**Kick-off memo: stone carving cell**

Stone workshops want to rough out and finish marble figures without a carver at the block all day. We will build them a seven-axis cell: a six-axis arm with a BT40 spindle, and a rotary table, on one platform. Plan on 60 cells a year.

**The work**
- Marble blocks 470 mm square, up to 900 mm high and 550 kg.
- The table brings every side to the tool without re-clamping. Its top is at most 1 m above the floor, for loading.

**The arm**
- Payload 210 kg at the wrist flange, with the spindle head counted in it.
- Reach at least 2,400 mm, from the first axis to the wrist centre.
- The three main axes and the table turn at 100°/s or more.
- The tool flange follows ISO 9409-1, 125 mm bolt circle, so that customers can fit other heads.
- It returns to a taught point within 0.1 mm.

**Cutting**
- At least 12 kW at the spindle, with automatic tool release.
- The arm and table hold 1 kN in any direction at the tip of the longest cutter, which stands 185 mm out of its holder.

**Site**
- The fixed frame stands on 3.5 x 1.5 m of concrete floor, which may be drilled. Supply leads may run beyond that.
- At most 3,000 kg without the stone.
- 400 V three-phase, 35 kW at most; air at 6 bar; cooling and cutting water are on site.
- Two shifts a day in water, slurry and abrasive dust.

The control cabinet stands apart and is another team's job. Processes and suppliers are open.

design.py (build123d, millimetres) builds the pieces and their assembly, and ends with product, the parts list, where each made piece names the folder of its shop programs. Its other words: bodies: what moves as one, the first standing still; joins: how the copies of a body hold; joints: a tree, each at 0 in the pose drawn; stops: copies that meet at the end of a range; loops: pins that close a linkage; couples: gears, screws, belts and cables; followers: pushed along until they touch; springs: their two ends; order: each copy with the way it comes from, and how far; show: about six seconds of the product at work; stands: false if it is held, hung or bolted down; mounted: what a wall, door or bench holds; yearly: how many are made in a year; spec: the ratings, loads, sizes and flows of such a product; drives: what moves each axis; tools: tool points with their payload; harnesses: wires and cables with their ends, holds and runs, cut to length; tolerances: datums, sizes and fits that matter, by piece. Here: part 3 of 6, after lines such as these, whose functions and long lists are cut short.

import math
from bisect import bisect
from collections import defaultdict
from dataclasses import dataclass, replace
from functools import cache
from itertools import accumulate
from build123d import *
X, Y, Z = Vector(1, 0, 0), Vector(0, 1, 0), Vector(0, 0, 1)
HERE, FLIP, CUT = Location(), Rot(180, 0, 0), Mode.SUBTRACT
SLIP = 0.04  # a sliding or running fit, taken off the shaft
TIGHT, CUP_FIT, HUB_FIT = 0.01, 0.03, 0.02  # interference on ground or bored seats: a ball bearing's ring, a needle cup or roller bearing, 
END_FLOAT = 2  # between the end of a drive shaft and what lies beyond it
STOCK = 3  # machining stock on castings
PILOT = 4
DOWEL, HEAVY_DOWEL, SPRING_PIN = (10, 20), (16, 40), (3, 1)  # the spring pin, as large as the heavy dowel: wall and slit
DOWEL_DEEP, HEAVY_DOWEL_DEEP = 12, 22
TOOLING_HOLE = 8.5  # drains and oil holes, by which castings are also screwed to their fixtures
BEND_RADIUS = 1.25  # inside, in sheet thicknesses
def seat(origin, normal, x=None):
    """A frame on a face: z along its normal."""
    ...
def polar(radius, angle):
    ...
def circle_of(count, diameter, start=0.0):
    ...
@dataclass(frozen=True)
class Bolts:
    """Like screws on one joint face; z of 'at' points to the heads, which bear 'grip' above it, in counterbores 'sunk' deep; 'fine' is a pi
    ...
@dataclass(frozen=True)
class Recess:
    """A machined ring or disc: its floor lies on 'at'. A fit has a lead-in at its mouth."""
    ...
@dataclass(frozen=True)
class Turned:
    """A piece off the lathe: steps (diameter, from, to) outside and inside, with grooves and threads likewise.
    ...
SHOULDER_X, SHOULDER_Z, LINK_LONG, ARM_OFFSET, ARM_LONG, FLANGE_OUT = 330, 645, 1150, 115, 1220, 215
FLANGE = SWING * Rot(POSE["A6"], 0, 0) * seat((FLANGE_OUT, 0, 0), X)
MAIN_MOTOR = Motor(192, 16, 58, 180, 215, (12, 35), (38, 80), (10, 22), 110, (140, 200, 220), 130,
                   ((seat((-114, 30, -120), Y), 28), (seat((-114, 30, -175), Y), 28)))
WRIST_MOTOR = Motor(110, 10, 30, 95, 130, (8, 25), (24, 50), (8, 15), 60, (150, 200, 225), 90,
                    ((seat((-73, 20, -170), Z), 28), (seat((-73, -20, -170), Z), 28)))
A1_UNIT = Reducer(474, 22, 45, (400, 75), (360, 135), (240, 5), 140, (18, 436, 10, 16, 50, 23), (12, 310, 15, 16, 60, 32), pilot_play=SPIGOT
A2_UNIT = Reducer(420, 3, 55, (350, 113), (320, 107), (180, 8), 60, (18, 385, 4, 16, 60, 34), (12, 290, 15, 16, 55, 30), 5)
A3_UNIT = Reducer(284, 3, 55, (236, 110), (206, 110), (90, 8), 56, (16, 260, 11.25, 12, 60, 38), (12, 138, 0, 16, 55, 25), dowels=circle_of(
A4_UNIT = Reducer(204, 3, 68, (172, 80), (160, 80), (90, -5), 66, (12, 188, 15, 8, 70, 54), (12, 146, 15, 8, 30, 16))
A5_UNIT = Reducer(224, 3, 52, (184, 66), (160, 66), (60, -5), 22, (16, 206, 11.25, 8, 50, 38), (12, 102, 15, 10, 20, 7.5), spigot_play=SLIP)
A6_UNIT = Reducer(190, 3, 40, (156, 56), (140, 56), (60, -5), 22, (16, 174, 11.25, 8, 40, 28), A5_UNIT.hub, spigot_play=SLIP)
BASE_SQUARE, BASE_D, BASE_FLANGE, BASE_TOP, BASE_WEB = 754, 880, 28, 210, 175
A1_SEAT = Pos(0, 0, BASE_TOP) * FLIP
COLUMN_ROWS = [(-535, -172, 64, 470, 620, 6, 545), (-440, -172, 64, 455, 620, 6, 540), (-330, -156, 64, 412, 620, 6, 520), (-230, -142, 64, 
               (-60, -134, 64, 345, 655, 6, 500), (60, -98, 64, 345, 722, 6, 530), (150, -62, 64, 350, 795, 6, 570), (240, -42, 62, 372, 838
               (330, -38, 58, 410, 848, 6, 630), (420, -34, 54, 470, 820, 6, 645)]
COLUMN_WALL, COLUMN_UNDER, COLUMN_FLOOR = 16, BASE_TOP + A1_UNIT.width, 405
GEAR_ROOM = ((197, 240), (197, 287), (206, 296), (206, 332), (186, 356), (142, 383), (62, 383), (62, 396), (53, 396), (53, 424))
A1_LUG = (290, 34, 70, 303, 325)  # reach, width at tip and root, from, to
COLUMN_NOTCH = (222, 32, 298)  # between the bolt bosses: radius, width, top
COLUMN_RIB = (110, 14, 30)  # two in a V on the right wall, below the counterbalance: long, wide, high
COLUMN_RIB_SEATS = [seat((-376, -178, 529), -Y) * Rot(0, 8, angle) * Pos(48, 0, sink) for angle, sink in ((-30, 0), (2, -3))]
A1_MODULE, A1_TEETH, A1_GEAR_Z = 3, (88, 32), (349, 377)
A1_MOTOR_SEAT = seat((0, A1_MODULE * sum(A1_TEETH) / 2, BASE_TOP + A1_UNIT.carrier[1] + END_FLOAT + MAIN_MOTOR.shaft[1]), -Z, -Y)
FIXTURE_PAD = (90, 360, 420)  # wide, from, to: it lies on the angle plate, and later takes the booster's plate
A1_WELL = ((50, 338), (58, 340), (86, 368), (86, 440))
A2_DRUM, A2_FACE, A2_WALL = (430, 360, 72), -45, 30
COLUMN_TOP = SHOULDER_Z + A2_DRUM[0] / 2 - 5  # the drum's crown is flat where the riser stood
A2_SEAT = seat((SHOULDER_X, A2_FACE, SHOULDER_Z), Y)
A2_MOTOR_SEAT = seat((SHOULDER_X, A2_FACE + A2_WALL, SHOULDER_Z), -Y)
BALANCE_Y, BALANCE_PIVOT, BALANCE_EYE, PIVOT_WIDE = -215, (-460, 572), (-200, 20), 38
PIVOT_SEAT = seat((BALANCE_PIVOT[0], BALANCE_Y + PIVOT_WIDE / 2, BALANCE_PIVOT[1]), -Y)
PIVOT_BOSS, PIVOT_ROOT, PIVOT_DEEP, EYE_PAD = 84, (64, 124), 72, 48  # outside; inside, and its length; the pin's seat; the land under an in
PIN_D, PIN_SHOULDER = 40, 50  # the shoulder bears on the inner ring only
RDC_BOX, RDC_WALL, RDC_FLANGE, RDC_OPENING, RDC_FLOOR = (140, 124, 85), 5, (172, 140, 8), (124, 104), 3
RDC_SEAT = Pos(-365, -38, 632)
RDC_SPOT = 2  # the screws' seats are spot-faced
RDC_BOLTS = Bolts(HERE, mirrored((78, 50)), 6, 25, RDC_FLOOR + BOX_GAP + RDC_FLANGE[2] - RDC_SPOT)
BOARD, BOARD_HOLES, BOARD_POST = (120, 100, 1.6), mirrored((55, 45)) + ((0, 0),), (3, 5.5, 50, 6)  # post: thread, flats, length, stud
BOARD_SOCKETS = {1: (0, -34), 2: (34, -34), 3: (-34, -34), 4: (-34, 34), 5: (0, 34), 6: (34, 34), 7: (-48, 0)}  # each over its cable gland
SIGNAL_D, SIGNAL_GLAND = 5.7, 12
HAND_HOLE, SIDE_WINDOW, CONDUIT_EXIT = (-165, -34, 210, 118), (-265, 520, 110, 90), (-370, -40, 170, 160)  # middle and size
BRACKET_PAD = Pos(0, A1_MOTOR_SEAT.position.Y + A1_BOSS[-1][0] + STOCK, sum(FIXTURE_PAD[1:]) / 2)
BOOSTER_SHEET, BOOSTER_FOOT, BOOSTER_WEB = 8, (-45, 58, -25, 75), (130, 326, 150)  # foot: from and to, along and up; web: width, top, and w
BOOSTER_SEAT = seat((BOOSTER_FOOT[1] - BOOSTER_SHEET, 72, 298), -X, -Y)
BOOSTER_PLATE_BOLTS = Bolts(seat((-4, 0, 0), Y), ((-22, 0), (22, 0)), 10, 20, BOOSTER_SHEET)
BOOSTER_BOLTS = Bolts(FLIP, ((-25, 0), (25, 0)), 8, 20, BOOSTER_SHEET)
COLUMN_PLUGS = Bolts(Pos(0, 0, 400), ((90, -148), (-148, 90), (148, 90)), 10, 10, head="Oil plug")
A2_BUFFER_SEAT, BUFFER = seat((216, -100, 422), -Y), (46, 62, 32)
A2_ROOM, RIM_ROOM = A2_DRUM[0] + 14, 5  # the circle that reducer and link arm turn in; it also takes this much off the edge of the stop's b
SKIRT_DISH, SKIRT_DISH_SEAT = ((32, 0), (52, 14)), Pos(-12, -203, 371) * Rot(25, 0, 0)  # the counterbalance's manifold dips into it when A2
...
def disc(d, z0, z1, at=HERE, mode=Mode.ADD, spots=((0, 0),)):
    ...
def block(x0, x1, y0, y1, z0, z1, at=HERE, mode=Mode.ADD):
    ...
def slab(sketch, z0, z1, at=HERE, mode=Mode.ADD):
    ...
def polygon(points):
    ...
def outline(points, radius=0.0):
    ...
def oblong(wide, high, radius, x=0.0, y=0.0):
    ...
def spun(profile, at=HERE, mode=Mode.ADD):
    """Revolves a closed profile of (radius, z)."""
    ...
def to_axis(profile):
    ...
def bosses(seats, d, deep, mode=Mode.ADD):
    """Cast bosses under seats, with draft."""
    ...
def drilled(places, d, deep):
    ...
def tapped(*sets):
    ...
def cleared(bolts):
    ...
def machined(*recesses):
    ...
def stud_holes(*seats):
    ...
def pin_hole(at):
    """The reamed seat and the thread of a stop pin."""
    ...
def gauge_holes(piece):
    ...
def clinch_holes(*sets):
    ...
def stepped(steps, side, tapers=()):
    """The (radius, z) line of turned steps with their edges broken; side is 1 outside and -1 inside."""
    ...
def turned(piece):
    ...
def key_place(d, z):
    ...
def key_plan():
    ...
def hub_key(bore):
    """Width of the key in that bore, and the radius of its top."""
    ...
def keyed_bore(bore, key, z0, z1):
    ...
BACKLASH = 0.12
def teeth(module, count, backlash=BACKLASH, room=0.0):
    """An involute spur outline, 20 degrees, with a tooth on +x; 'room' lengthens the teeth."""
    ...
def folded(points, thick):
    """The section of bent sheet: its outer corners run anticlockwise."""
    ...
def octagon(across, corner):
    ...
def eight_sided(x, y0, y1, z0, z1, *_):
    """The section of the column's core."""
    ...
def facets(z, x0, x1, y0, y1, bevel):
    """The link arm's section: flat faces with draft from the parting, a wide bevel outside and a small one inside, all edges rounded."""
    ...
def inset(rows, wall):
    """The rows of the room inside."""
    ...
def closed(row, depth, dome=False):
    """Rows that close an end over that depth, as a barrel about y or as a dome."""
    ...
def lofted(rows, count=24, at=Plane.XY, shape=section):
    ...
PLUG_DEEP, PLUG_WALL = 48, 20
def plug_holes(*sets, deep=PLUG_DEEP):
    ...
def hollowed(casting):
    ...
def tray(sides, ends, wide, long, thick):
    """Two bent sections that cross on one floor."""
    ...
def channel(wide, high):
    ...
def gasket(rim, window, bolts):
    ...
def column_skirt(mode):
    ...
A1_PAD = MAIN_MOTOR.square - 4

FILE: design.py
@cache
def cast_column():
    tail, inner = COLUMN_ROWS[0], inset(COLUMN_ROWS, COLUMN_WALL)
    radius, motor = (tail[4] - tail[3]) / 2, A1_MOTOR_SEAT.position
    drum, cup, rim = A2_DRUM[0] / 2, A2_DRUM[1] / 2, A2_DRUM[2] - A2_FACE
    with BuildPart() as outer:
        add(lofted(closed(tail, radius) + COLUMN_ROWS[1:], 36))
        disc(A2_ROOM, -80, 2, A2_SEAT, CUT)
        spun(to_axis([(162, -STOCK), (164, 1), (drum - 6, 1), (drum, 7), (drum - 3, rim - 8), (drum - 11, rim)]), A2_SEAT)
        slab(oblong(200, 200, 0, SHOULDER_X, 0), COLUMN_TOP, COLUMN_TOP + 20, mode=CUT)
        column_skirt(Mode.ADD)
        spun(to_axis(SKIRT_DISH), SKIRT_DISH_SEAT, CUT)
        slab(oblong(A1_PAD, A1_PAD, 12, 0, motor.Y), motor.Z - 34, motor.Z + STOCK)
        slab(oblong(FIXTURE_PAD[0], 50, 12, 0, BRACKET_PAD.position.Y - 25), *FIXTURE_PAD[1:])
        slab(oblong(*RDC_FLANGE[:2], 10), -30, STOCK, RDC_SEAT)
        spun(to_axis([(PIVOT_BOSS / 2 + 2, -50), (PIVOT_BOSS / 2, STOCK)]), PIVOT_SEAT)
        bosses([A2_BUFFER_SEAT * Pos(0, 0, -RIM_ROOM)], STOP_BOSS[0], STOP_BOSS[1] - RIM_ROOM)
        disc(STOP_BOSS[0], -RIM_ROOM, 0, A2_BUFFER_SEAT)
        disc(A2_ROOM, -80, RIM_ROOM - A2_UNIT.width, A2_SEAT, CUT)
        for at in COLUMN_RIB_SEATS:
            loft([at * Pos(0, 0, -deep) * oblong(COLUMN_RIB[0] + deep, COLUMN_RIB[1] + deep / 4, 6) for deep in (0, COLUMN_RIB[2])])
        reach, tip, root, *heights = A1_LUG
        slab(outline([(220, -root / 2), (reach, -tip / 2), (reach, tip / 2), (220, root / 2)], 2), *heights)
        slab(outline([(190, 356), (228, 305), (296, 351), (296, 386), (282, 386), (245, 360)]), -16, 16, seat((TWIN_SEATS["skirt"].position.X, 0, 0), -X, -Y))
        bosses(COLUMN_PLUGS.places(), 26, 22)
        with Locations(Pos(0, 0, COLUMN_NOTCH[2])), PolarLocations(COLUMN_NOTCH[0], A1_UNIT.ring[0]):
            Box(40, COLUMN_NOTCH[1], 60, align=(Align.MIN, Align.CENTER, Align.MAX), mode=CUT)
    with BuildPart() as room:
        add(Solid.make_loft([eight_sided(*row) for row in closed((tail[0] + COLUMN_WALL, *inner[0][1:]), radius - COLUMN_WALL)[1::2] + inner[1:-2]], ruled=True))
        disc(A2_DRUM[1] + 44, -100, 200, A2_SEAT, CUT)
        disc(A2_DRUM[0] + 46, -100, 2 + COLUMN_WALL, A2_SEAT, CUT)
        column_skirt(CUT)
        disc(PIVOT_ROOT[0], -PIVOT_ROOT[1], 0, PIVOT_SEAT, CUT)
        block(-PIVOT_ROOT[0] / 2, PIVOT_ROOT[0] / 2, 0, PIVOT_ROOT[0], -PIVOT_ROOT[1], 0, PIVOT_SEAT, CUT)
        bosses([TWIN_SEATS["column"]], 44, 100, mode=CUT)
        bosses([A2_BUFFER_SEAT], *STOP_BOSS, mode=CUT)
        spun(to_axis(GEAR_ROOM))
        spun(to_axis(A1_WELL), Pos(0, motor.Y))
        spun(to_axis([(87, -20), (87, A2_WALL + STOCK), (cup - 10, A2_WALL + STOCK), (cup - 2, A2_WALL + 11), (cup + 2, rim + 10)]), A2_SEAT)
        slab(oblong(*RDC_OPENING, 12), -60, 20, RDC_SEAT)
        slab(oblong(*HAND_HOLE[2:], 35, *HAND_HOLE[:2]), 570, 700)
        slab(oblong(*CONDUIT_EXIT[2:], 35, *CONDUIT_EXIT[:2]), 360, 500)
        slab(oblong(*SIDE_WINDOW[2:], 30, *SIDE_WINDOW[:2]), -80, -20, TO_RIGHT)
    return outer.part, room.part


COLUMN_THREADS = (A1_UNIT.case_bolts.on(A1_SEAT), MAIN_MOTOR.bolts.on(A1_MOTOR_SEAT * FLIP), replace(MAIN_MOTOR.bolts.on(A2_MOTOR_SEAT * FLIP), grip=2), RDC_BOLTS.on(RDC_SEAT),
                  PIVOT_SCREW.on(PIVOT_SEAT), BOOSTER_PLATE_BOLTS.on(BRACKET_PAD))
COLUMN_SPOTS = (TWIN_SEATS["column"], TWIN_SEATS["skirt"])
COLUMN_DRAINS = ((-100, 560), (70, 640), (110, 470))  # through both walls
SUMP_DRAIN, SUMP_DRAINS = (12, 62), [seat((-180, -160, 378), -Y), seat((204, 72, 384), Y)]  # at the floor's two lowest places


def make_column():
    with BuildPart() as column:
        hollowed(cast_column())
        slab(oblong(A1_PAD + 4, A1_PAD + 4, 10), 0, STOCK, A1_MOTOR_SEAT * FLIP, CUT)
        slab(oblong(RDC_FLANGE[0] + 4, RDC_FLANGE[1] + 4, 10), 0, STOCK, RDC_SEAT, CUT)
        machined(*COLUMN_UNDER_CUTS, *COLUMN_TOP_CUTS, *COLUMN_RIGHT_CUTS, *COLUMN_LEFT_CUTS)
        cleared(A2_UNIT.carrier_bolts.on(A2_SEAT))
        tapped(*COLUMN_THREADS)
        stud_holes(*COLUMN_SPOTS)
        drilled([PIVOT_SEAT], PIN_D, PIVOT_DEEP)
        pin_hole(A2_BUFFER_SEAT)
        plug_holes(COLUMN_PLUGS)
        gauge_holes("Column")
        disc(TOOLING_HOLE, -70, 140, TO_RIGHT, CUT, COLUMN_DRAINS)
        drilled(SUMP_DRAINS, *SUMP_DRAIN)
    return column.part


def gear_blank(module, count, z0, z1, bore, key, *hubs):
    steps = sorted([(module * (count + 2) + SLIP, z0, z1), *hubs], key=lambda step: step[1])
    return Turned(tuple(steps), ((bore, steps[0][1], steps[-1][2]),))


def spur_gear(module, count, z0, z1, bore, key, *hubs):
    with BuildPart() as gear:
        turned(gear_blank(module, count, z0, z1, bore, key, *hubs))
        slab(teeth(module, count), -200, 200, mode=Mode.INTERSECT)
        keyed_bore(bore, key, -200, 200)
    return gear.part


# Motor pinions stand on the motor's flange face: module, teeth, from, to, bore, key, hub
A1_PINION = (A1_MODULE, A1_TEETH[1], 47, 79, MAIN_MOTOR.shaft[0], MAIN_MOTOR.key, (60, 22, 47))
PINIONS = {axis: (WRIST_MODULE, WRIST_TEETH[axis][0], z := start - MOTOR_PLATE_SEAT.position.X, z + WRIST_FACE, WRIST_MOTOR.shaft[0], WRIST_MOTOR.key, (42, 5, z))
           for axis, (_, start) in WRIST_DRIVES.items()} | {"A1": A1_PINION}
PINIONS["A4"] += ((40 - SLIP, PINIONS["A4"][3], 100),)  # its nose runs in a needle bearing in the forearm
SHAFT_GEARS = {axis: (WRIST_MODULE, WRIST_TEETH[axis][1], 0, WRIST_FACE, bore := SHAFT_KEYS[axis][0][0], hub_key(bore)) for axis in WRIST_DRIVES}
SHAFT_GEARS["A4"] += ((58, WRIST_FACE, BRIDGE[0] - WRIST_DRIVES["A4"][1]),)
EAR_GEAR = (WRIST_MODULE, EAR_TEETH, *EAR_GEAR_Z[1:], 15, hub_key(15), (22.6, *EAR_GEAR_Z[:2]))
SET_SCREW = (6, 8)


def set_screw_hole(axis):
    bore, _, (hub, start, _) = PINIONS[axis][4:7]
    return Bolts(seat((0, hub / 2, start + 6), Y), ((0, 0),), SET_SCREW[0], (hub - bore) / 2 + 1)


def pinion(axis):
    with BuildPart() as gear:
        add(spur_gear(*PINIONS[axis]))
        tapped(set_screw_hole(axis))
    return gear.part


def make_a1_pinion():
    return pinion("A1")


def make_a4_pinion():
    return pinion("A4")


def make_a5_pinion():
    return pinion("A5")


def make_a6_pinion():
    return pinion("A6")


def make_a4_gear():
    return spur_gear(*SHAFT_GEARS["A4"])


def make_a5_gear():
    return spur_gear(*SHAFT_GEARS["A5"])


def make_a6_gear():
    return spur_gear(*SHAFT_GEARS["A6"])


def make_ear_gear():
    return spur_gear(*EAR_GEAR)


RDC_BOX_HOLES = replace(RDC_BOLTS, grip=RDC_FLANGE[2] - RDC_SPOT, sunk=RDC_SPOT)


@cache
def cast_resolver_box():
    wide, deep, high = RDC_BOX
    level = lambda z, inward, radius: Pos(0, 0, z) * oblong(wide - 2 * inward - z / 25, deep - 2 * inward - z / 25, radius)
    with BuildPart() as outer:
        loft([level(0, 0, 8), level(high - 3, 0, 8), level(high, 3, 5)], ruled=True)
        loft([Pos(0, 0, z) * oblong(RDC_FLANGE[0] - z / 25, RDC_FLANGE[1] - z / 25, 10) for z in (-STOCK, RDC_FLANGE[2])])
    with BuildPart() as room:
        loft([level(z, RDC_WALL, 4) for z in (-STOCK, high - RDC_WALL)])
    return outer.part, room.part


def make_resolver_box():
    with BuildPart() as box:
        hollowed(cast_resolver_box())
        slab(oblong(RDC_FLANGE[0] + 4, RDC_FLANGE[1] + 4, 0), -STOCK, 0, mode=CUT)
        cleared(RDC_BOX_HOLES)
    return box.part


def make_resolver_floor():
    with BuildPart() as floor:
        slab(oblong(*RDC_FLANGE[:2], 10), 0, RDC_FLOOR)
        cleared(RDC_BOLTS)
        disc(SIGNAL_GLAND + 0.3, -RDC_FLOOR, 0, FLIP, CUT, BOARD_SOCKETS.values())
        disc(BOARD_POST[0], 0, RDC_FLOOR, mode=CUT, spots=BOARD_HOLES)
    return floor.part


def make_resolver_gasket():
    return gasket(oblong(*RDC_FLANGE[:2], 10), oblong(RDC_BOX[0] - 2 * RDC_WALL, RDC_BOX[1] - 2 * RDC_WALL, 4), RDC_BOLTS)


def make_resolver_board():
    with BuildPart() as board:
        slab(oblong(*BOARD[:2], 0), 0, BOARD[2])
        disc(3.2, 0, BOARD[2], mode=CUT, spots=BOARD_HOLES)
    return board.part


def make_booster_plate():
    (rear, front, low, high), (wide, top, taper) = BOOSTER_FOOT, BOOSTER_WEB
    bend = (BEND_RADIUS + 1) * BOOSTER_SHEET + 1
    with BuildPart() as plate:
        slab(folded([(rear, 0), (front, 0), (front, wide)], BOOSTER_SHEET), low, top)
        slab(outline([(-1, high), (bend, high), (bend, top + 1), (-1, top + 1)]), rear, front, ALONG_X, CUT)
        slab(outline([(wide / 2, low), (wide, low), (wide, taper)]), rear, front, ALONG_X, CUT)
        cleared(BOOSTER_PLATE_BOLTS)
        cleared(BOOSTER_BOLTS.on(BOOSTER_SEAT))
    return plate.part

# ================================================================ link arm
@cache
def cast_link_arm():
    elbow = TO_RIGHT * Pos(0, LINK_LONG)
    slope = elbow * Pos(0, 0, -ELBOW_OUT) * Rot(-ELBOW_SLOPE, 0, 0)
    flange = -(A3_FACE - A3_UNIT.width) - STOCK
    with BuildSketch(mode=Mode.PRIVATE) as arch:
        with BuildLine():
            Spline(*LINK_ARCH)
            Polyline(LINK_ARCH[-1], (300, LINK_ARCH[-1][1]), (300, -300), (-270, -300), LINK_ARCH[0])
        make_face()
    with BuildSketch(mode=Mode.PRIVATE) as recess:
        large, small, drop = ELBOW_RECESS
        lean = math.degrees(math.asin((large - small) / drop))
        with BuildLine():
            top = ThreePointArc(polar(large, -lean), (0, large), polar(large, 180 + lean))
            mouth = ThreePointArc(*(Vector(*polar(small, a)) - Y * drop for a in (180 + lean, 270, -lean)))
            Line(top @ 1, mouth @ 0)
            Line(mouth @ 1, top @ 0)
        make_face()
    with BuildSketch(mode=Mode.PRIVATE) as panel:
        with BuildLine():
            floor = Spline(*[(y + 4, z) for z, _, _, y, *_ in LINK_ROWS[5:10]])
            Polyline(floor @ 1, (-400, LINK_ROWS[9][0]), (-400, LINK_ROWS[5][0]), floor @ 0)
        make_face()
    with BuildPart(mode=Mode.PRIVATE) as field:
        slab(panel.sketch, -60, 60, ALONG_X)
        slab(oblong(92, 620, 30, 0, 538), 300, 420, TO_RIGHT, Mode.INTERSECT)
    with BuildPart() as outer:
        add(lofted(LINK_ROWS, 30, shape=facets))
        slab(arch.sketch, 100, 400, TO_RIGHT, CUT)
        hub = ELBOW_HUB / 2
        rims = ((elbow * Pos(0, 0, flange), hub - 4), (elbow * Pos(0, 0, -LINK_PARTING), hub), (slope * Pos(0, 0, -14), hub - 3), (slope * Pos(0, 0, 2), hub - 20))
        add(Solid.make_loft([at * Wire.make_circle(r) for at, r in rims], ruled=True))
        block(-200, 200, -400, 200, 0, 100, slope, CUT)
        add(field.part, mode=CUT)
        spun(to_axis([(LINK_DISC / 2 - 3, -LINK_FACE - STOCK), (LINK_DISC / 2, -LINK_BACK - 10), (LINK_DISC / 2 - 10, -LINK_BACK)]), TO_RIGHT)
        disc(60, 104, 165, TO_RIGHT, spots=A2_LUGS)
        disc(90, 104, -LINK_BACK, TO_RIGHT * Pos(*BALANCE_EYE))
        for z, y in LINK_RIBS:
            loft([TO_RIGHT * Pos(0, z, -y + rise) * oblong(140 - rise, 24 - rise, 6) for rise in (-6, 8)])
        bosses(LINK_THREADS.places(), 26, 16)
        bosses([seat((x, -135, LINK_LONG + z), Y) for x, z in A3_LUGS], 36, 72)
        x, z = A3_LUGS[1]
        loft([seat((0, -135 - deep, LINK_LONG + z), Y) * oblong(2 * x, A3_WEB + deep / 10, 0) for deep in (2, 70)])
    with BuildPart() as room:
        rows = inset(LINK_ROWS, LINK_WALL)[:-1]
        add(lofted([(*row[:5], row[5] - 8) for row in rows], 26, shape=facets))
        disc(ELBOW_HUB + 6, 150, -ELBOW_FLOOR, elbow, CUT)
        slab(recess.sketch, -ELBOW_FLOOR, 400, elbow)
        block(*ROD_SLOT)
        disc(LINK_DISC + 2, 100, -LINK_BACK, TO_RIGHT, CUT)
        disc(92, 100, -LINK_BACK, TO_RIGHT * Pos(*BALANCE_EYE), CUT)
        disc(*EYE_CHEEK[:2], 170, EYE_SEAT, CUT)
        block(-EYE_CHEEK[0] / 2, EYE_CHEEK[0] / 2, 0, EYE_CHEEK[0], EYE_CHEEK[1], 170, EYE_SEAT * Rot(0, 0, 65), CUT)
        disc(PIN_SHOULDER - 2 * STOCK, 20, EYE_CHEEK[2], EYE_SEAT)
        disc(EYE_HOLE, EYE_CHEEK[2], 170, EYE_SEAT)
        disc(A2_UNIT.spigot[0] - 2 * STOCK, -A2_UNIT.spigot[1] - 4, -40, A2_IN_LINK)
        disc(A3_UNIT.spigot[0] - 2 * STOCK, -A3_UNIT.spigot[1] - 4, -40, A3_IN_LINK)
    with BuildPart() as pads:
        disc(EYE_PAD, -10, STOCK, EYE_SEAT)
        bosses([TWIN_SEATS["elbow"]], 36, 6)
    return outer.part + pads.part, room.part - pads.part


LINK_RINGS = (A2_UNIT.case_bolts.on(A2_IN_LINK), A3_UNIT.case_bolts.on(A3_IN_LINK))


def make_link_arm():
    with BuildPart() as link:
        hollowed(cast_link_arm())
        machined(*LINK_CUTS, EYE_BORE, Recess(EYE_SEAT, EYE_PAD + 1))
        drilled([EYE_SEAT], PIN_D, EYE_DEEP)
        gauge_holes("Link arm")
        tapped(*LINK_RINGS, LINK_THREADS, ROD_PIN_SCREW.on(EYE_SEAT))
        stud_holes(TWIN_SEATS["elbow"])
        plug_holes(*LINK_PLUGS)
    return link.part


# ================================================================ counterbalance
EYE_THREAD = Bolts(seat((EYE_NECK, 0, 0), X), ((0, 0),), 27, 31)


def thread_lock(x, y, z):
    """The hole, from that place toward the axis, of the set screw that locks an M27 thread."""
    return Bolts(seat((x, y, z), Y), ((0, 0),), SET_SCREW[0], y - EYE_THREAD.d / 2 + 1)


REAR_EYE_LOCK, ROD_EYE_LOCK = (thread_lock(70, neck / 2, 0) for _, neck, _, _ in (REAR_EYE, ROD_EYE))
PISTON_LOCK = thread_lock(0, PISTON.grooves[0][0] / 2, -462)  # the guide band covers it


def eye_plan(d, neck):
    with BuildSketch(mode=Mode.PRIVATE) as plan:
        Circle(d / 2)
        Rectangle(EYE_NECK, neck, align=(Align.MIN, Align.CENTER))
        fillet(plan.vertices().filter_by_position(Axis.X, 1, EYE_NECK - 1), 12)
    return plan.sketch


def eye_bore(z0, z1):
    return Recess(Pos(0, 0, z0), PIVOT_BEARING[1] - CUP_FIT, 0, z1 - z0, True)


def eye(d, neck, z0, z1):
    slab(eye_plan(d, neck), z0, z1)
    machined(eye_bore(z0, z1))
    tapped(EYE_THREAD)


def make_rear_eye():
    with BuildPart() as part:
        eye(*REAR_EYE)
        tapped(REAR_EYE_LOCK)
    return part.part


def make_rod_eye():
    with BuildPart() as part:
        eye(*ROD_EYE)
        tapped(ROD_EYE_LOCK)
    return part.part


def make_eye_cover():
    with BuildPart() as cover:
        disc(EYE_COVER[0], 0, EYE_COVER[1])
        cleared(replace(EYE_COVER_BOLTS, at=HERE))
    return cover.part


def lathed(piece, keys=()):
    with BuildPart() as part:
        turned(piece)
        for d, z in keys:
            slab(key_plan(), 0, KEY[1], key_place(d, z), CUT)
    return part.part


def spanner_flats(across, floor, top=None):
    for side in (1, -1):
        block(-across, across, side * across / 2, side * across, floor, top or floor + across, mode=CUT)


def make_pivot_pin():
    with BuildPart() as pin:
        turned(PIVOT_PIN)
        cleared(PIVOT_SCREW)
        tapped(EYE_COVER_BOLTS)
    return pin.part


def make_rod_pin():
    with BuildPart() as pin:
        turned(ROD_PIN)
        cleared(ROD_PIN_SCREW)
        tapped(PULLER_THREADS)
    return pin.part


def make_stop_pin():
    with BuildPart() as pin:
        turned(STOP_PIN)
        spanner_flats(*STOP_FLATS)
    return pin.part


def make_barrel():
    with BuildPart() as barrel:
        turned(BARREL)
        spanner_flats(*BARREL_FLATS)
        tapped(replace(VENT, length=9))
    return barrel.part


def make_end_plug():
    with BuildPart() as plug:
        turned(END_PLUG)
        spanner_flats(*PLUG_FLATS)
    return plug.part


GLAND_FLATS, GLAND_PORT = (75, 488), 6


def make_gland():
    with BuildPart() as gland:
        turned(GLAND)
        spanner_flats(*GLAND_FLATS)
        disc(GLAND_PORT, -40, 40, Pos(0, 0, MANIFOLD_Z + MANIFOLD[3] / 2) * TO_LEFT, CUT)
    return gland.part


def make_piston():
    with BuildPart() as piston:
        turned(PISTON)
        drilled(*PISTON_HOLES)
        tapped(PISTON_LOCK)
    return piston.part


def make_piston_rod():
    with BuildPart() as part:
        turned(PISTON_ROD)
        spanner_flats(*ROD_FLATS)
    return part.part


ACCUMULATOR_PORTS = Bolts(FLIP, ((0, ACCUMULATOR_OUT), (0, -ACCUMULATOR_OUT)), 18, 12)
MANIFOLD_PORTS = [Bolts(seat((0, s * MANIFOLD[0] / 2, MANIFOLD[3] / 2), s * Y), ((0, 0),), 12, 10, fine=1.5) for s in (1, -1)]  # M12 x 1.5 ports to DIN 3852-1
VALVE_PORT, VALVE_WAY_DEEP = replace(MANIFOLD_PORTS[0], at=seat((VALVE_BOSS[0], 0, MANIFOLD[3] / 2), X)), 42
MANIFOLD_BORE = Recess(HERE, 66, 0, MANIFOLD[3], True)
MANIFOLD_RELIEF = Recess(Pos(0, 0, 17), 69, 0, 6)  # keeps the O-ring off the edges of the oil ways as it passes
MOUTH_RAMP, RELIEF_RAMP = (1.2, 20), 14  # lead-ins for the O-rings, to ISO 3601-2: rise and angle at both mouths; angle out of the relief


def manifold_bore():
    radius, relief, high = MANIFOLD_BORE.d / 2, MANIFOLD_RELIEF.d / 2, MANIFOLD_BORE.high
    run, floor = lambda rise, angle: rise / math.tan(math.radians(angle)), MANIFOLD_RELIEF.at.position.Z
    half = [(radius + MOUTH_RAMP[0], 0), (radius, run(*MOUTH_RAMP)), (radius, floor - run(relief - radius, RELIEF_RAMP)), (relief, floor)]
    return half + [(r, high - z) for r, z in half[::-1]]


def manifold_plan():
    with BuildSketch(mode=Mode.PRIVATE) as plan:
        Rectangle(MANIFOLD[1], MANIFOLD[0])
        Circle(MANIFOLD[2] / 2)
        Rectangle(*VALVE_BOSS, align=(Align.MIN, Align.CENTER))
        fillet([v for v in plan.vertices() if 1 < abs(v.Y) < MANIFOLD[2] / 2 and v.X < MANIFOLD[2] / 2], 12)
    return plan.sketch


def make_manifold():
    with BuildPart() as manifold:
        slab(manifold_plan(), 0, MANIFOLD[3])
        spun(to_axis(manifold_bore()), mode=CUT)
        for port in MANIFOLD_PORTS:
            drilled(port.places(), OIL_WAY, ACCUMULATOR_OUT)
            tapped(port)
        plug_holes(VALVE_PORT, deep=VALVE_WAY_DEEP)
        tapped(ACCUMULATOR_PORTS)
    return manifold.part


# ================================================================ forearm
ARM_SPOTS = (TWIN_SEATS["belly"], SINGLE_SEATS["drum"], GUIDE_SEAT)
ARM_DRAINS = ((240, 80), (700, ARM_OFFSET + 3))  # through both walls and plugged
ARM_PLUGS = [Bolts(seat((x, s * y, z), s * Y), ((0, 0),), 10, 10, -1.5, "Oil plug") for (x, z), y in zip(ARM_DRAINS, (120, 116.5)) for s in (1, -1)]
ARM_DOWELS = [MOTOR_PLATE_SEAT * at * FLIP for at in MOTOR_PLATE_DOWELS]


def oil_wall():
    with BuildSketch(mode=Mode.PRIVATE) as room:
        add(polygon([(ARM_REAR, OIL_FLOOR), (BRIDGE[0], OIL_FLOOR), (BRIDGE[0], 260), (ARM_REAR, 260)]))
        Circle(OIL_WALL[1], mode=CUT)
    with BuildSketch(mode=Mode.PRIVATE) as plan:
        add(polygon([(ARM_REAR, BRIDGE[2]), BRIDGE[1:], (BRIDGE[1], 260), (ARM_REAR, 260)]))
        Circle(OIL_WALL[0] + 0.5, mode=CUT)
        add(room.sketch, mode=CUT)
    return plan.sketch


@cache
def cast_forearm():
    rear, front = SHAFT_LINE * Pos(0, 0, ARM_REAR), SHAFT_LINE * Pos(0, 0, ARM_FRONT)
    notch = A3_MOTOR_SEAT * FLIP
    with BuildPart() as outer:
        add(lofted(ARM_ROWS, 24, Plane.XZ))
        radius = A3_DRUM / 2
        spun(to_axis([(radius - 2, A3_FACE - STOCK), (radius + 1, 0), (radius - 1, A3_MOTOR_Y - 12), (radius - 9, A3_MOTOR_Y - 4)]), TO_LEFT)
        loft([notch * Pos(0, 0, z) * oblong(A3_NOTCH + z / 8, A3_NOTCH + z / 8, 30) for z in (-4, 80)], mode=CUT)
        loft([notch * Pos(0, 0, z) * oblong(A1_PAD - z / 8, A1_PAD - z / 8, 12) for z in (-6, STOCK)])
        pocket = (SHAFT_LINE * WRIST_MOTOR_SEATS["A6"]).position.Z
        loft([seat((-112, y, pocket), Y) * oblong(26 - lean, 62 - lean, 6) for y, lean in ((54, 0), (95, 3))])
        wall, start, stop = WHEEL_WALL
        spun(to_axis([(WHEEL_ROOM / 2 + wall, start), (WHEEL_ROOM / 2 + wall, stop), (WHEEL_ROOM / 2, stop + wall)]), SHAFT_LINE)
        for at, sizes in zip(ARM_SPOTS, ((44, 26), (44, 18), (30, 34))):
            bosses([at], *sizes)
        bosses([A3_BUFFER_SEAT], STOP_BOSS[0], 14)
        bosses(DRESS_BOLTS.on(DRESS_SEAT).places(), 30, 90)
    with BuildPart() as room:
        add(lofted(inset(ARM_ROWS, ARM_WALL), 20, Plane.XZ))
        disc(A3_DRUM - 2 * ARM_WALL - 4, A3_FACE + 28, A3_MOTOR_Y - 24, TO_LEFT)
        disc(A3_DRUM - 20, -10, 28, A3_SEAT, CUT)
        slab(oblong(A3_NOTCH + 48, A3_NOTCH + 48, 40), -24, 90, notch, CUT)
        disc(STOP_BOSS[0], -STOP_BOSS[1], 0, A3_BUFFER_SEAT, CUT)
        disc(500, -10, 22, rear, CUT)
        disc(300, -30, 10, front, CUT)
        slab(oil_wall(), -130, 130, TO_RIGHT, CUT)
        disc(62, -100, -40, SHAFT_LINE)
        disc(150, -40, 20, front)
        disc(WHEEL_ROOM, -20, BRIDGE[0] - ARM_REAR, rear)
        disc(RETAINER_SPOT - 1, -1, STOCK, RETAINER_BOLTS.at, CUT, RETAINER_BOLTS.spots)
        for axis, at in WRIST_MOTOR_SEATS.items():
            disc(WRIST_MODULE * (WRIST_TEETH[axis][0] + 2) + 10, -20, WRIST_DRIVES[axis][1] + WRIST_FACE + 5 - ARM_REAR, rear * at)
        disc(40, 0, 38, rear * WRIST_MOTOR_SEATS["A6"])
        disc(84, -20, 40, A3_SEAT)
        disc(2 * OIL_WALL[0], -40, 20, notch)
    return outer.part, room.part


ARM_BOLTS = replace(A3_UNIT.carrier_bolts.on(A3_SEAT), sunk=STOCK, washer=True)
ARM_RINGS = (A4_UNIT.case_bolts.on(A4_SEAT), MAIN_MOTOR.bolts.on(A3_MOTOR_SEAT * FLIP), MOTOR_PLATE_BOLTS.on(MOTOR_PLATE_SEAT), DRESS_BOLTS.on(DRESS_SEAT))


def make_forearm():
    with BuildPart() as arm:
        hollowed(cast_forearm())
        slab(oblong(A1_PAD + 4, A1_PAD + 4, 10), 0, STOCK, A3_MOTOR_SEAT * FLIP, CUT)
        machined(*ARM_RIGHT_CUTS, ARM_PILOT, *ARM_LEFT_CUTS, *ARM_REAR_CUTS, *ARM_FRONT_CUTS)
        machined(*(Recess(at, RETAINER_SPOT) for at in RETAINER_BOLTS.places()))
        cleared(ARM_BOLTS)
        tapped(*ARM_RINGS, RETAINER_BOLTS, *(replace(plug, length=ARM_WALL + 4, grip=0) for plug in (*ARM_PLUGS, FILL_PLUG)))
        pin_hole(A3_BUFFER_SEAT)
        drilled(ARM_DOWELS, DOWEL[0], DOWEL_DEEP)
        drilled(A3_DOWELS, HEAVY_DOWEL[0], HEAVY_DOWEL_DEEP - A3_DOWEL_SINK)
        gauge_holes("Forearm")
        stud_holes(*ARM_SPOTS)
        tapped(replace(BRIDGE_PLUGS, length=BRIDGE[1] - BRIDGE[0]))
    return arm.part


MOTOR_PLATE_CUTS = (*(Recess(at, WRIST_MOTOR.spigot, 0, MOTOR_PLATE[3], True) for at in WRIST_MOTOR_SEATS.values()), Recess(Pos(0, 0, 12), 26, 0, 4))
MOTOR_PLATE_THREADS = [WRIST_MOTOR.bolts.on(at * FLIP) for at in WRIST_MOTOR_SEATS.values()]


def motor_plate_plan():
    wide, high, corner, _, rise = MOTOR_PLATE
    with BuildSketch(mode=Mode.PRIVATE) as plan:
        add(oblong(wide, high, 0, 0, rise))
        fillet(plan.vertices().group_by(Axis.Y)[-1], corner + 15)
        fillet(plan.vertices().group_by(Axis.Y)[0], corner - 25)
    return plan.sketch


def make_motor_plate():
    with BuildPart() as plate:
        slab(motor_plate_plan(), 0, MOTOR_PLATE[3])
        machined(*MOTOR_PLATE_CUTS)
        cleared(MOTOR_PLATE_BOLTS)
        drilled(MOTOR_PLATE_DOWELS, DOWEL[0], MOTOR_PLATE[3])
        tapped(*MOTOR_PLATE_THREADS, replace(LEVEL_PLUG, length=MOTOR_PLATE[3]))
    return plate.part


def make_a4_shaft():
    return lathed(A4_SHAFT, SHAFT_KEYS["A4"])


def spline_socket(axis):
    """The broach's section, and where it cuts: from, to."""
    count, start, stop = SPLINES[axis]
    return teeth(SPLINE_MODULE, count, -SPLINE_PLAY, SPLINE_ROOM), start - SPLINE_OVERRUN, stop + SPLINE_OVERRUN


def make_a5_shaft():
    with BuildPart() as shaft:
        add(lathed(A5_SHAFT, SHAFT_KEYS["A5"][:1]))
        slab(*spline_socket("A5"), mode=CUT)
    return shaft.part


def make_a6_shaft():
    at, d, deep = A6_SOCKET
    with BuildPart() as shaft:
        add(lathed(A6_SHAFT, SHAFT_KEYS["A6"][:1]))
        drilled([at], d, deep)
        slab(*spline_socket("A6"), mode=CUT)
    return shaft.part


def pinion_shaft(piece, axis):
    count, start, stop = SPLINES[axis]
    with BuildSketch(mode=Mode.PRIVATE) as gaps:
        Circle(SPLINE_TIP[axis])
        add(teeth(SPLINE_MODULE, count, SPLINE_PLAY, SPLINE_ROOM), mode=CUT)
    with BuildPart() as shaft:
        add(lathed(piece, SHAFT_KEYS[axis][1:]))
        slab(gaps.sketch, start, stop, mode=CUT)
    return shaft.part


def make_a5_pinion_shaft():
    return pinion_shaft(A5_PINION_SHAFT, "A5")


def make_a6_pinion_shaft():
    return pinion_shaft(A6_PINION_SHAFT, "A6")


def make_a5_steady_ring():
    return lathed(STEADY_RING)


def make_dress_tray():
    long, wide, high = DRESS
    wide -= 2 * DRESS_SHEET
    with BuildPart() as part:
        tray(channel(long, high - (BEND_RADIUS + 1) * DRESS_SHEET), channel(wide, 32), long, wide, DRESS_SHEET)
        disc(GLAND_HOLE, -DRESS_SHEET, 0, DRESS_INLET, CUT)
        disc(DRESS_PORT, -DRESS_SHEET, 0, DRESS_OUTLET, CUT)
        cleared(DRESS_BOLTS)
        for bolts in ROD_BOLTS:
            cleared(bolts)
        clinch_holes(*DRESS_COVER_BOLTS)
    return part.part


def make_dress_cover():
    long, wide, high = DRESS
    with BuildPart() as cover:
        slab(folded([(wide / 2, 0), (wide / 2, high), (-wide / 2, high), (-wide / 2, 0)], DRESS_SHEET), -long / 2, long / 2, ALONG_X)
        for bolts in DRESS_COVER_BOLTS:
            cleared(bolts)
    return cover.part


ROD_THREADS = [replace(ROD_BOLTS[0], at=at, spots=((0, 0),)) for at in (FLIP, Pos(0, 0, ROD_LONG))]


def make_retractor_rod():
    with BuildPart() as part:
        disc(ROD_D, 0, ROD_LONG)
        tapped(*ROD_THREADS)
    return part.part


def make_retractor_slide():
    """Half a ring of channel section, with a guide for each rod."""
    (inner, outer), (front, wide), high, gap = SLIDE, SLIDE_GUIDE, AXLE[1] / 2, SLIDE_GAP / 2
    with BuildPart() as slide:
        spun([(inner, -high), (outer, -high), (outer, high), (inner, high)])
        block(0, outer, -outer, outer, -high, high, mode=CUT)
        slab(oblong(wide, 2 * ROD_SPOTS[1][1] + wide, 12), -outer, front, ALONG_X)
        spun([(inner + SLIDE_WEB, -gap), (outer + 5, -gap), (outer + 5, gap), (inner + SLIDE_WEB, gap)], mode=CUT)
        disc(SLIDE_TUBE[0], front, front + SLIDE_TUBE[1], ALONG_X, spots=ROD_SPOTS)
        disc(ROD_D + 0.4, -outer, front + SLIDE_TUBE[1], ALONG_X, CUT, ROD_SPOTS)
        disc(AXLE[0] + 0.3, -high, high, mode=CUT, spots=ROLLER_SPOTS)
    return slide.part


ROLLER_BLANK = Turned(((ROLLER[1], -ROLLER[2] / 2, ROLLER[2] / 2),))


def make_retractor_roller():
    with BuildPart() as roller:
        turned(ROLLER_BLANK)
        disc(ROLLER[0], *ROLLER_BLANK.outside[0][1:], mode=CUT)
    return roller.part


def make_retractor_spring():
    wire, outside, _, _, fitted = SPRING
    return sleeve(outside - 2 * wire, outside, fitted)


# ================================================================ wrist
@cache
def cast_wrist_body():
    with BuildPart() as outer:
        spun(to_axis(WRIST_NECK), ALONG_X)
        high, start, stop = WRIST_FLAT
        for s in (1, -1):
            slab(outline([(start, s * (high + 10)), (stop, s * high), (0, s * high), (0, s * (high + 10))]), -60, 60, TO_RIGHT, CUT)
        spun(to_axis(WRIST_DRUM), TO_LEFT)
        bosses([V_RING_SEAT * Pos(0, 0, STOCK)], V_RING_CUTS[0].d - 4, 2 * STOCK)
        slab(oblong(HOLDER[0], 22, 10), -42, 0, WRIST_GUIDE_SEAT)
    with BuildPart() as room:
        spun(to_axis(WRIST_ROOM), ALONG_X)
        spun(to_axis(DRUM_ROOM), TO_LEFT)
    return outer.part, room.part


WRIST_BOLTS = A4_UNIT.carrier_bolts.on(ALONG_X * Pos(0, 0, WRIST_BACK))
WRIST_LAND = Recess(WRIST_BOLTS.at * Pos(0, 0, WRIST_BOLTS.grip), 170, 131, 6)

def make_wrist_body():
    with BuildPart() as wrist:
        hollowed(cast_wrist_body())
        machined(*WRIST_SIDE_CUTS, *V_RING_CUTS, *WRIST_BACK_CUTS, WRIST_LAND)
        cleared(WRIST_BOLTS)
        tapped(A5_UNIT.case_bolts.on(A5_SEAT), replace(WRIST_PLUG, length=PLUG_WALL))
        stud_holes(WRIST_GUIDE_SEAT)
        gauge_holes("Wrist body")
    return wrist.part


def make_a5_buffer():
    with BuildPart() as buffer:
        slab(oblong(*A5_BUFFER[:2], 4), 0, A5_BUFFER[2])
    return buffer.part


def make_pinion_cartridge():
    return lathed(CARTRIDGE)


def ear_plan(grow=0.0):
    with BuildSketch(mode=Mode.PRIVATE) as plan:
        with Locations((EAR_CENTRES / 2, 0)):
            SlotCenterToCenter(EAR_CENTRES, 2 * (EAR_R + grow))
    return plan.sketch


@cache
def cast_swing_housing():
    shafts = ((0, 0), (EAR_CENTRES, 0))
    with BuildPart() as outer:
        slab(ear_plan(), EAR_Y[0], EAR_Y[1] + STOCK, TO_RIGHT)
        fillet(outer.edges().group_by(Axis.Y)[-1], 6)
        slab(outline([*SWING_WEDGE, *((x, -z) for x, z in SWING_WEDGE[::-1])], 10), -CHEEK_Y - STOCK, EAR_Y[0] + 8, TO_RIGHT)
        spun(to_axis(SWING_NOSE), ALONG_X)
        spun(to_axis(SWING_SWEEP), TO_LEFT, CUT)
    with BuildPart() as room:
        spun(to_axis(SWING_ROOM), ALONG_X)
        disc(54, -8, 27, TO_RIGHT * Pos(EAR_CENTRES, 0))
        disc(44, 0, EAR_Y[1], TO_RIGHT * Pos(EAR_CENTRES, 0))
        disc(44, 80, EAR_Y[1], TO_RIGHT)
        disc(EAR_POCKET[0] - 2 * STOCK + 1, EAR_POCKET[1] + STOCK, EAR_Y[1] + 20, TO_RIGHT, spots=shafts)
    return outer.part, room.part


SWING_THREADS = (A6_UNIT.case_bolts.on(A6_SEAT), CHEEK_BOLTS.on(A5_SEAT), EAR_COVER_BOLTS.on(EAR_SEAT),
                 replace(TRUNNION_BOLTS, grip=3).on(TO_RIGHT), TRUNNION_BOLTS.on(TO_RIGHT * Pos(EAR_CENTRES, 0)))


def make_swing_housing():
    with BuildPart() as swing:
        hollowed(cast_swing_housing())
        slab(ear_plan(2), 0, STOCK, EAR_SEAT, CUT)
        block(80, 160, -80, 80, 0, STOCK, A5_SEAT, CUT)
        machined(*SWING_EAR_CUTS, *SWING_NOSE_CUTS)
        tapped(*SWING_THREADS, *(replace(plug, length=PLUG_WALL, grip=0) for plug in SWING_PLUGS))
        gauge_holes("Swing housing")
        drilled([A5_SEAT * Pos(x, y) for x, y in CHEEK_DOWELS], DOWEL[0], DOWEL_DEEP)
    return swing.part


def cheek_plan():
    with BuildSketch(mode=Mode.PRIVATE) as plan:
        Circle(EAR_R)
        Rectangle(SWING_WEDGE[-1][0] + 2, 2 * EAR_R, align=(Align.MIN, Align.CENTER))
        fillet(plan.vertices().group_by(Axis.X)[-1], 12)
    return plan.sketch


def pilot(d):
    turned(Turned(((d - SLIP, -PILOT, 1),)))


def make_drive_cheek():
    with BuildPart() as cheek:
        slab(cheek_plan(), 0, CHEEK_THICK)
        pilot(A5_UNIT.pilot[0])
        disc(CHEEK_POCKET[0], CHEEK_POCKET[1], CHEEK_THICK, mode=CUT)
        cleared(A5_UNIT.carrier_bolts)
        gauge_holes("Drive cheek")
        cleared(CHEEK_BOLTS)
        tapped(CHEEK_COVER_BOLTS.on(Pos(0, 0, CHEEK_THICK)))
        drilled([Pos(x, y) * FLIP for x, y in CHEEK_DOWELS], DOWEL[0], CHEEK_THICK)
    return cheek.part


def make_cheek_cover():
    with BuildPart() as cover:
        disc(2 * EAR_R, 0, COVER_THICK)
        cleared(CHEEK_COVER_BOLTS)
    return cover.part


def make_ear_cover():
    with BuildPart() as cover:
        slab(ear_plan(), 0, COVER_THICK)
        cleared(EAR_COVER_BOLTS)
    return cover.part


def make_trunnion():
    with BuildPart() as trunnion:
        turned(TRUNNION)
        cleared(TRUNNION_BOLTS)
    return trunnion.part


def make_cross_shaft():
    return lathed(CROSS_SHAFT, CROSS_KEYS)


FLANGE_BOLTS = replace(A6_UNIT.carrier_bolts.on(Pos(0, 0, TOOL_FLANGE.outside[1][1])), sunk=10.5)


def make_tool_flange():
    with BuildPart() as flange:
        turned(TOOL_FLANGE)
        cleared(FLANGE_BOLTS)
        tapped(BRACKET_BOLTS)
        drilled([Pos(*FLANGE_PIN)], DOWEL[0], DOWEL_DEEP)
        gauge_holes("Tool flange")
    return flange.part


# ================================================================ spindle head
HEAD_ON_FLANGE = FLANGE.inverse() * HEAD


def bracket_plan():
    return oblong(BRACKET[0], BRACKET_Z[1] - BRACKET_Z[0], 0, 0, -sum(BRACKET_Z) / 2)


def make_spindle_bracket():
    with BuildPart() as bracket:
        slab(bracket_plan(), 0, BRACKET[1])
        pilot(TOOL_FLANGE.inside[0][0])
        cleared(BRACKET_BOLTS)
        drilled([Pos(*FLANGE_PIN) * FLIP], DOWEL[0], DOWEL_DEEP)
        for z in SADDLE_Z:
            cleared(SADDLE_BOLTS.on(HEAD_ON_FLANGE * Pos(0, 0, z)))
        for bolts in SHROUD_BOLTS:
            tapped(bolts.on(HEAD_ON_FLANGE))
    return bracket.part


def saddle_plan():
    half = SADDLE[0] / 2
    with BuildSketch(mode=Mode.PRIVATE) as plan:
        add(outline([(-half, BRACKET[1] - SPINDLE_OUT), (half, BRACKET[1] - SPINDLE_OUT), (half, -SADDLE_SPLIT), (-half, -SADDLE_SPLIT)]))
        Circle(SPINDLE_D / 2, mode=CUT)
    return plan.sketch


def saddle_cap_plan():
    half, top = SADDLE[0] / 2, SPINDLE_D / 2 + 17
    with BuildSketch(mode=Mode.PRIVATE) as plan:
        add(outline([(-half, SADDLE_SPLIT), (half, SADDLE_SPLIT), (half, 42), (half - 50, top), (50 - half, top), (-half, 42)]))
        Circle(SPINDLE_D / 2, mode=CUT)
    return plan.sketch


def make_saddle():
    with BuildPart() as saddle:
        slab(saddle_plan(), -SADDLE[1] / 2, SADDLE[1] / 2)
        tapped(SADDLE_BOLTS, CAP_BOLTS, ANCHOR_STUDS)
    return saddle.part


def make_saddle_cap():
    with BuildPart() as cap:
        slab(saddle_cap_plan(), -SADDLE[1] / 2, SADDLE[1] / 2)
        cleared(CAP_BOLTS)
    return cap.part


def shroud_corners(inward=0.0, back=-SPINDLE_OUT):
    half, top, bevel = BRACKET[0] / 2 + SHROUD_SHEET - inward, SHROUD_TOP - inward, SHROUD_BEVEL - 0.55 * inward
    return [(half, back), (half, top - bevel), (half - bevel, top), (bevel - half, top), (-half, top - bevel), (-half, back)]


def make_shroud():
    with BuildPart() as shroud:
        slab(folded(shroud_corners(), SHROUD_SHEET), *BRACKET_Z)
        for bolts in SHROUD_BOLTS:
            cleared(bolts)
        for at in END_SCREWS[0] + END_SCREWS[1]:
            disc(3.4, -SHROUD_SHEET, 0, at, CUT)
    return shroud.part


def end_lip(z0, z1, screws):
    """The lip of an end cap, inside the shroud."""
    back = BRACKET[1] - SPINDLE_OUT + 0.5
    slab(outline(shroud_corners(SHROUD_SHEET + 0.1, back), 4), z0, z1)
    slab(outline(shroud_corners(SHROUD_SHEET + 7, back + 5), 4), z0, z1, mode=CUT)
    for at in screws:
        disc(2.3, -12, 0, at, CUT)


def whole_rear_cap():
    z, (high, taper) = BRACKET_Z[0], REAR_CAP
    level = lambda inward, drop, back: Pos(0, 0, z - drop) * outline(shroud_corners(inward, back - SPINDLE_OUT), 4)
    with BuildPart() as cap:
        loft([level(0, 0, 0), level(taper, high, taper)])
        loft([level(SHROUD_SHEET + 7, 0, BRACKET[1] + 5.5), level(taper / 4 + END_WALL, high / 4, taper / 4 + END_WALL), level(taper + 3, high - END_WALL, taper + 3)], ruled=True, mode=CUT)
        end_lip(z, z + END_LIP, END_SCREWS[0])
        disc(GLAND_HOLE, -END_WALL, 0, HOSE_INLET, CUT)
        disc(16.6, 0, 2 * END_WALL + 2, ANCHOR_BOLTS.at, CUT, ANCHOR_BOLTS.spots)
    return cap.part


def cap_back(play, mode):
    wide, front = CAP_BACK
    block(-wide / 2 - play, wide / 2 + play, -2 * SPINDLE_OUT, front + play, BRACKET_Z[0] - 2 * REAR_CAP[0], 0, mode=mode)


def make_rear_cap():
    with BuildPart() as cap:
        add(whole_rear_cap())
        cap_back(CAP_PLAY, CUT)
    return cap.part


def make_rear_cap_back():
    with BuildPart() as back:
        add(whole_rear_cap())
        cap_back(0, Mode.INTERSECT)
    return back.part


def make_anchor_plate():
    wide, long, thick, middle = ANCHOR_PLATE
    with BuildPart() as plate:
        slab(oblong(wide, long, 8, 0, -middle), 0, thick, ANCHOR_BOLTS.at)
        disc(GLAND_HOLE, -END_WALL - thick, 0, HOSE_INLET, CUT)
        cleared(ANCHOR_BOLTS)
    return plate.part


def make_front_cap():
    z = BRACKET_Z[1]
    with BuildPart() as cap:
        loft([Pos(0, 0, z + rise) * outline(shroud_corners(rise, rise - SPINDLE_OUT), 4) for rise in (0, END_WALL + 1)])
        end_lip(z - END_LIP, z, END_SCREWS[1])
        disc(SPINDLE_D + 1, z, z + 10, mode=CUT)
    return cap.part


# ================================================================ bought units
def motor_stator(m):
    with BuildPart() as stator:
        slab(octagon(m.square, m.square / 16), -m.flange, 0)
        slab(octagon(m.square - 4, m.corner), -m.lengths[0], -m.flange)
        disc(m.spigot - SLIP, 0, 3.5)
        disc(m.rotor + 1, -m.lengths[0] + 10, -m.flange - 10, mode=CUT)
        disc(m.shaft[0] + 2.1, -m.lengths[0], 4, mode=CUT)
        cleared(m.bolts.on(FLIP))
        for at, d in m.sockets:
            if at.position.Z > -m.lengths[0]:
                angle_socket(m, at, d)
    return stator.part


def angle_socket(m, at, d):
    """An M23 angle socket on the motor's side."""
    disc(d - 2, -40, 0, at)
    foot = (at * Pos(0, 0, -18)).position
    block(foot.X, 3 - m.square / 2, foot.Y - 11, foot.Y + 11, foot.Z - 11, foot.Z + 11)


def motor_brake(m):
    with BuildPart() as brake:
        slab(octagon(m.square, m.corner + 2), -m.lengths[1], -m.lengths[0])
        disc(m.rotor + 1, -m.lengths[0] - 25, -m.lengths[0] - 15, mode=CUT)
        disc(m.shaft[0] + 2.1, -m.lengths[1], 0, mode=CUT)
        for at, d in m.sockets:
            if at.position.Z < -m.lengths[0]:
                angle_socket(m, at, d)
    return brake.part


def motor_resolver(m):
    with BuildPart() as resolver:
        disc(m.cap, -m.lengths[2], -m.lengths[1])
        chamfer(resolver.edges().group_by(Axis.Z)[0], 5)
        disc(m.shaft[0] + 3, 6 - m.lengths[2], 0, mode=CUT)
    return resolver.part


def motor_rotor(m):
    d, long = m.shaft
    with BuildPart() as rotor:
        disc(d + 2, 8 - m.lengths[2], 4)
        disc(m.rotor, -m.lengths[0] + 10.1, -m.flange - 10.1)
        disc(m.rotor, -m.lengths[0] - 24.7, -m.lengths[0] - 15.3)
        spun(to_axis([(d / 2, 4), (d / 2, long - 1), (d / 2 - 1, long)]))
        block(0, m.key[1], -m.key[0] / 2, m.key[0] / 2, long / 6, long - 3)
    return rotor.part


def main_bearing(r, play):
    """The line between case and carrier, with the ridge of the angular-contact pair."""
    radius, middle = r.carrier[0] / 2 + play, -(r.gap + r.spigot[1]) / 2
    return [(radius, -r.carrier[1]), (radius, middle - 6 - play), (radius + 3, middle - 3 - play), (radius + 3, middle + 3 + play), (radius, middle + 6 + play), (radius, 0)]


@cache
def reducer_case(r):
    bolts = r.case_bolts
    with BuildPart() as case:
        turned(Turned(((r.spigot[0] - r.spigot_play, -r.spigot[1], -r.width), (r.d, -r.width, -r.gap))))
        spun(to_axis(main_bearing(r, 0.05)), mode=CUT)
        if r.cover:
            disc(r.carrier[0] + 0.1, r.cover - r.spigot[1], -r.carrier[1], mode=CUT)
            disc(80, -r.spigot[1], 0, mode=CUT, spots=circle_of(6, 200))
        cleared(bolts)
        if bolts.grip < r.width - r.gap:
            count, circle, start = r.ring[:3]
            with BuildSketch(Plane.XY.offset(bolts.grip - r.width)):
                with PolarLocations(circle / 2 + 10, count, start):
                    SlotCenterToCenter(20, bolts.counterbore)
            extrude(amount=r.width, mode=CUT)
    return case.part


def input_collar(r, play):
    """The input shaft's bearing in the carrier."""
    disc(r.bore + 8 + 2 * play, -r.carrier[1] + 12 - play, -r.carrier[1] + 22 + play, mode=CUT if play else Mode.ADD)


@cache
def reducer_carrier(r, through):
    with BuildPart() as carrier:
        spun(to_axis(main_bearing(r, 0)))
        if r.pilot[1] > 0:
            spun(to_axis(stepped(((r.pilot[0] - r.pilot_play, -2, r.pilot[1]),), 1)))
        else:
            disc(r.pilot[0], r.pilot[1], 0, mode=CUT)
        disc(r.bore + 0.1, *through, mode=CUT)
        input_collar(r, 0.05)
        tapped(r.carrier_bolts)
        if r.dowels:
            drilled([Pos(x, y) for x, y in r.dowels], HEAVY_DOWEL[0], HEAVY_DOWEL_DEEP + A3_DOWEL_SINK)
    return carrier.part


def make_a1_centre_gear():
    with BuildPart() as gear:
        disc(A1_UNIT.bore, BASE_TOP - A1_GEAR_Z[0], -20)
        input_collar(A1_UNIT, 0)
        slab(teeth(A1_MODULE, A1_TEETH[0]), BASE_TOP - A1_GEAR_Z[1], BASE_TOP - A1_GEAR_Z[0])
        disc(116, -200, 0, mode=CUT)
    return gear.part


def input_gear(r, motor_face):
    """The sun gear's shaft, keyed on the motor."""
    with BuildPart() as shaft:
        disc(r.bore, (0 if r.cover else 8) - r.carrier[1], motor_face - 20)
        input_collar(r, 0)
        keyed_bore(MAIN_MOTOR.shaft[0], MAIN_MOTOR.key, motor_face - MAIN_MOTOR.shaft[1] - END_FLOAT, motor_face)
    return shaft.part


def make_a4_input_sleeve():
    shoulder, tip = (z - A4_SEAT.position.X for z in A4_SHAFT.outside[-1][1:])
    with BuildPart() as sleeve:
        disc(A4_UNIT.bore, shoulder + END_FLOAT, -12)
        input_collar(A4_UNIT, 0)
        disc(40, tip, 0, mode=CUT)
        keyed_bore(50, hub_key(50), shoulder, tip + END_FLOAT)
    return sleeve.part


STUB = 13  # a wrist reducer's input, from its shoulder to the circlip
STUB_SHOULDER = {"A5": 51 - CHEEK_Y, "A6": EAR_CENTRES + 28 - A6_SEAT.position.X}


def hand_input_shaft(unit, axis):
    top = STUB_SHOULDER[axis]
    with BuildPart() as shaft:
        turned(Turned(((15 + HUB_FIT, top - STUB - 3, top), (unit.bore, top, -13)), grooves=((CLIP[15][0], top - STUB - 1.1, top - STUB),)))
        input_collar(unit, 0)
        block(0, hub_key(15)[1], -KEY[0] / 2, KEY[0] / 2, top - STUB + 0.5, top - 0.5)
    return shaft.part


def bevel_gear(size, bore, front, hub, end):
    """A mitre gear with its apex at the origin and a tooth on +x; the zerol teeth are drawn straight."""
    count, face, back = size
    module, pitch, angle = WRIST_MODULE, WRIST_MODULE * count / 2, math.radians(20)
    cone = pitch * math.sqrt(2)
    toe, base = 1 - face / cone, cone * math.cos(angle)
    on_cone = lambda part, rise: (part * (pitch + rise * math.sqrt(0.5)), part * (pitch - rise * math.sqrt(0.5)))
    involute = lambda a: math.tan(a) - a
    half = lambda r: math.degrees((math.pi * module / 2 + 2 * BACKLASH) / (2 * cone) - involute(angle) + involute(math.acos(min(1, base / r))))
    flank = [polar(r, half(r)) for r in (cone + module * rise for rise in (-1.25, -0.7, -0.35, 0, 0.35, 0.7, 1.15))]
    back_cone = seat((0, 0, 2 * pitch), (X + Z).normalized(), (X - Z).normalized())
    corners = [(back_cone * Pos(x, y)).position for x, y in flank + [(x, -y) for x, y in flank[::-1]]]
    gap = Solid.make_loft([Wire.make_polygon([corner * part for corner in corners]) for part in (toe - 0.02, 1.02)], ruled=True)
    with BuildPart() as gear:
        inside = on_cone(toe, -1.8 * module)
        spun(to_axis([(inside[0] - 2, front), inside, on_cone(toe, module), on_cone(1, module), (2 * pitch - back, back), (hub / 2, back), (hub / 2, end)]))
        with PolarLocations(0, count, 180 / count):
            add(gap, mode=CUT)
        keyed_bore(bore, hub_key(bore), 0, end)
    return gear.part


def bearing_ring(size, inner):
    bore, d, wide = size
    race = (bore + 0.32 * (d - bore)) / 2 + (0 if inner else 0.03)
    track = [(race - 1, 0), (race - 1, wide / 2 - 2), (race, wide / 2 - 1), (race, wide / 2 + 1), (race - 1, wide / 2 + 2), (race - 1, wide)]
    if not inner:
        track = [(race + 0.5, 0), (race + 0.5, 0.3), (race - 1, 0.3), *track[1:-1], (race - 1, wide - 0.3), (race + 0.5, wide - 0.3), (race + 0.5, wide)]
    edge = bore / 2 if inner else d / 2
    with BuildPart() as ring:
        spun([*track, (edge, wide), (edge, 0)])
    return ring.part
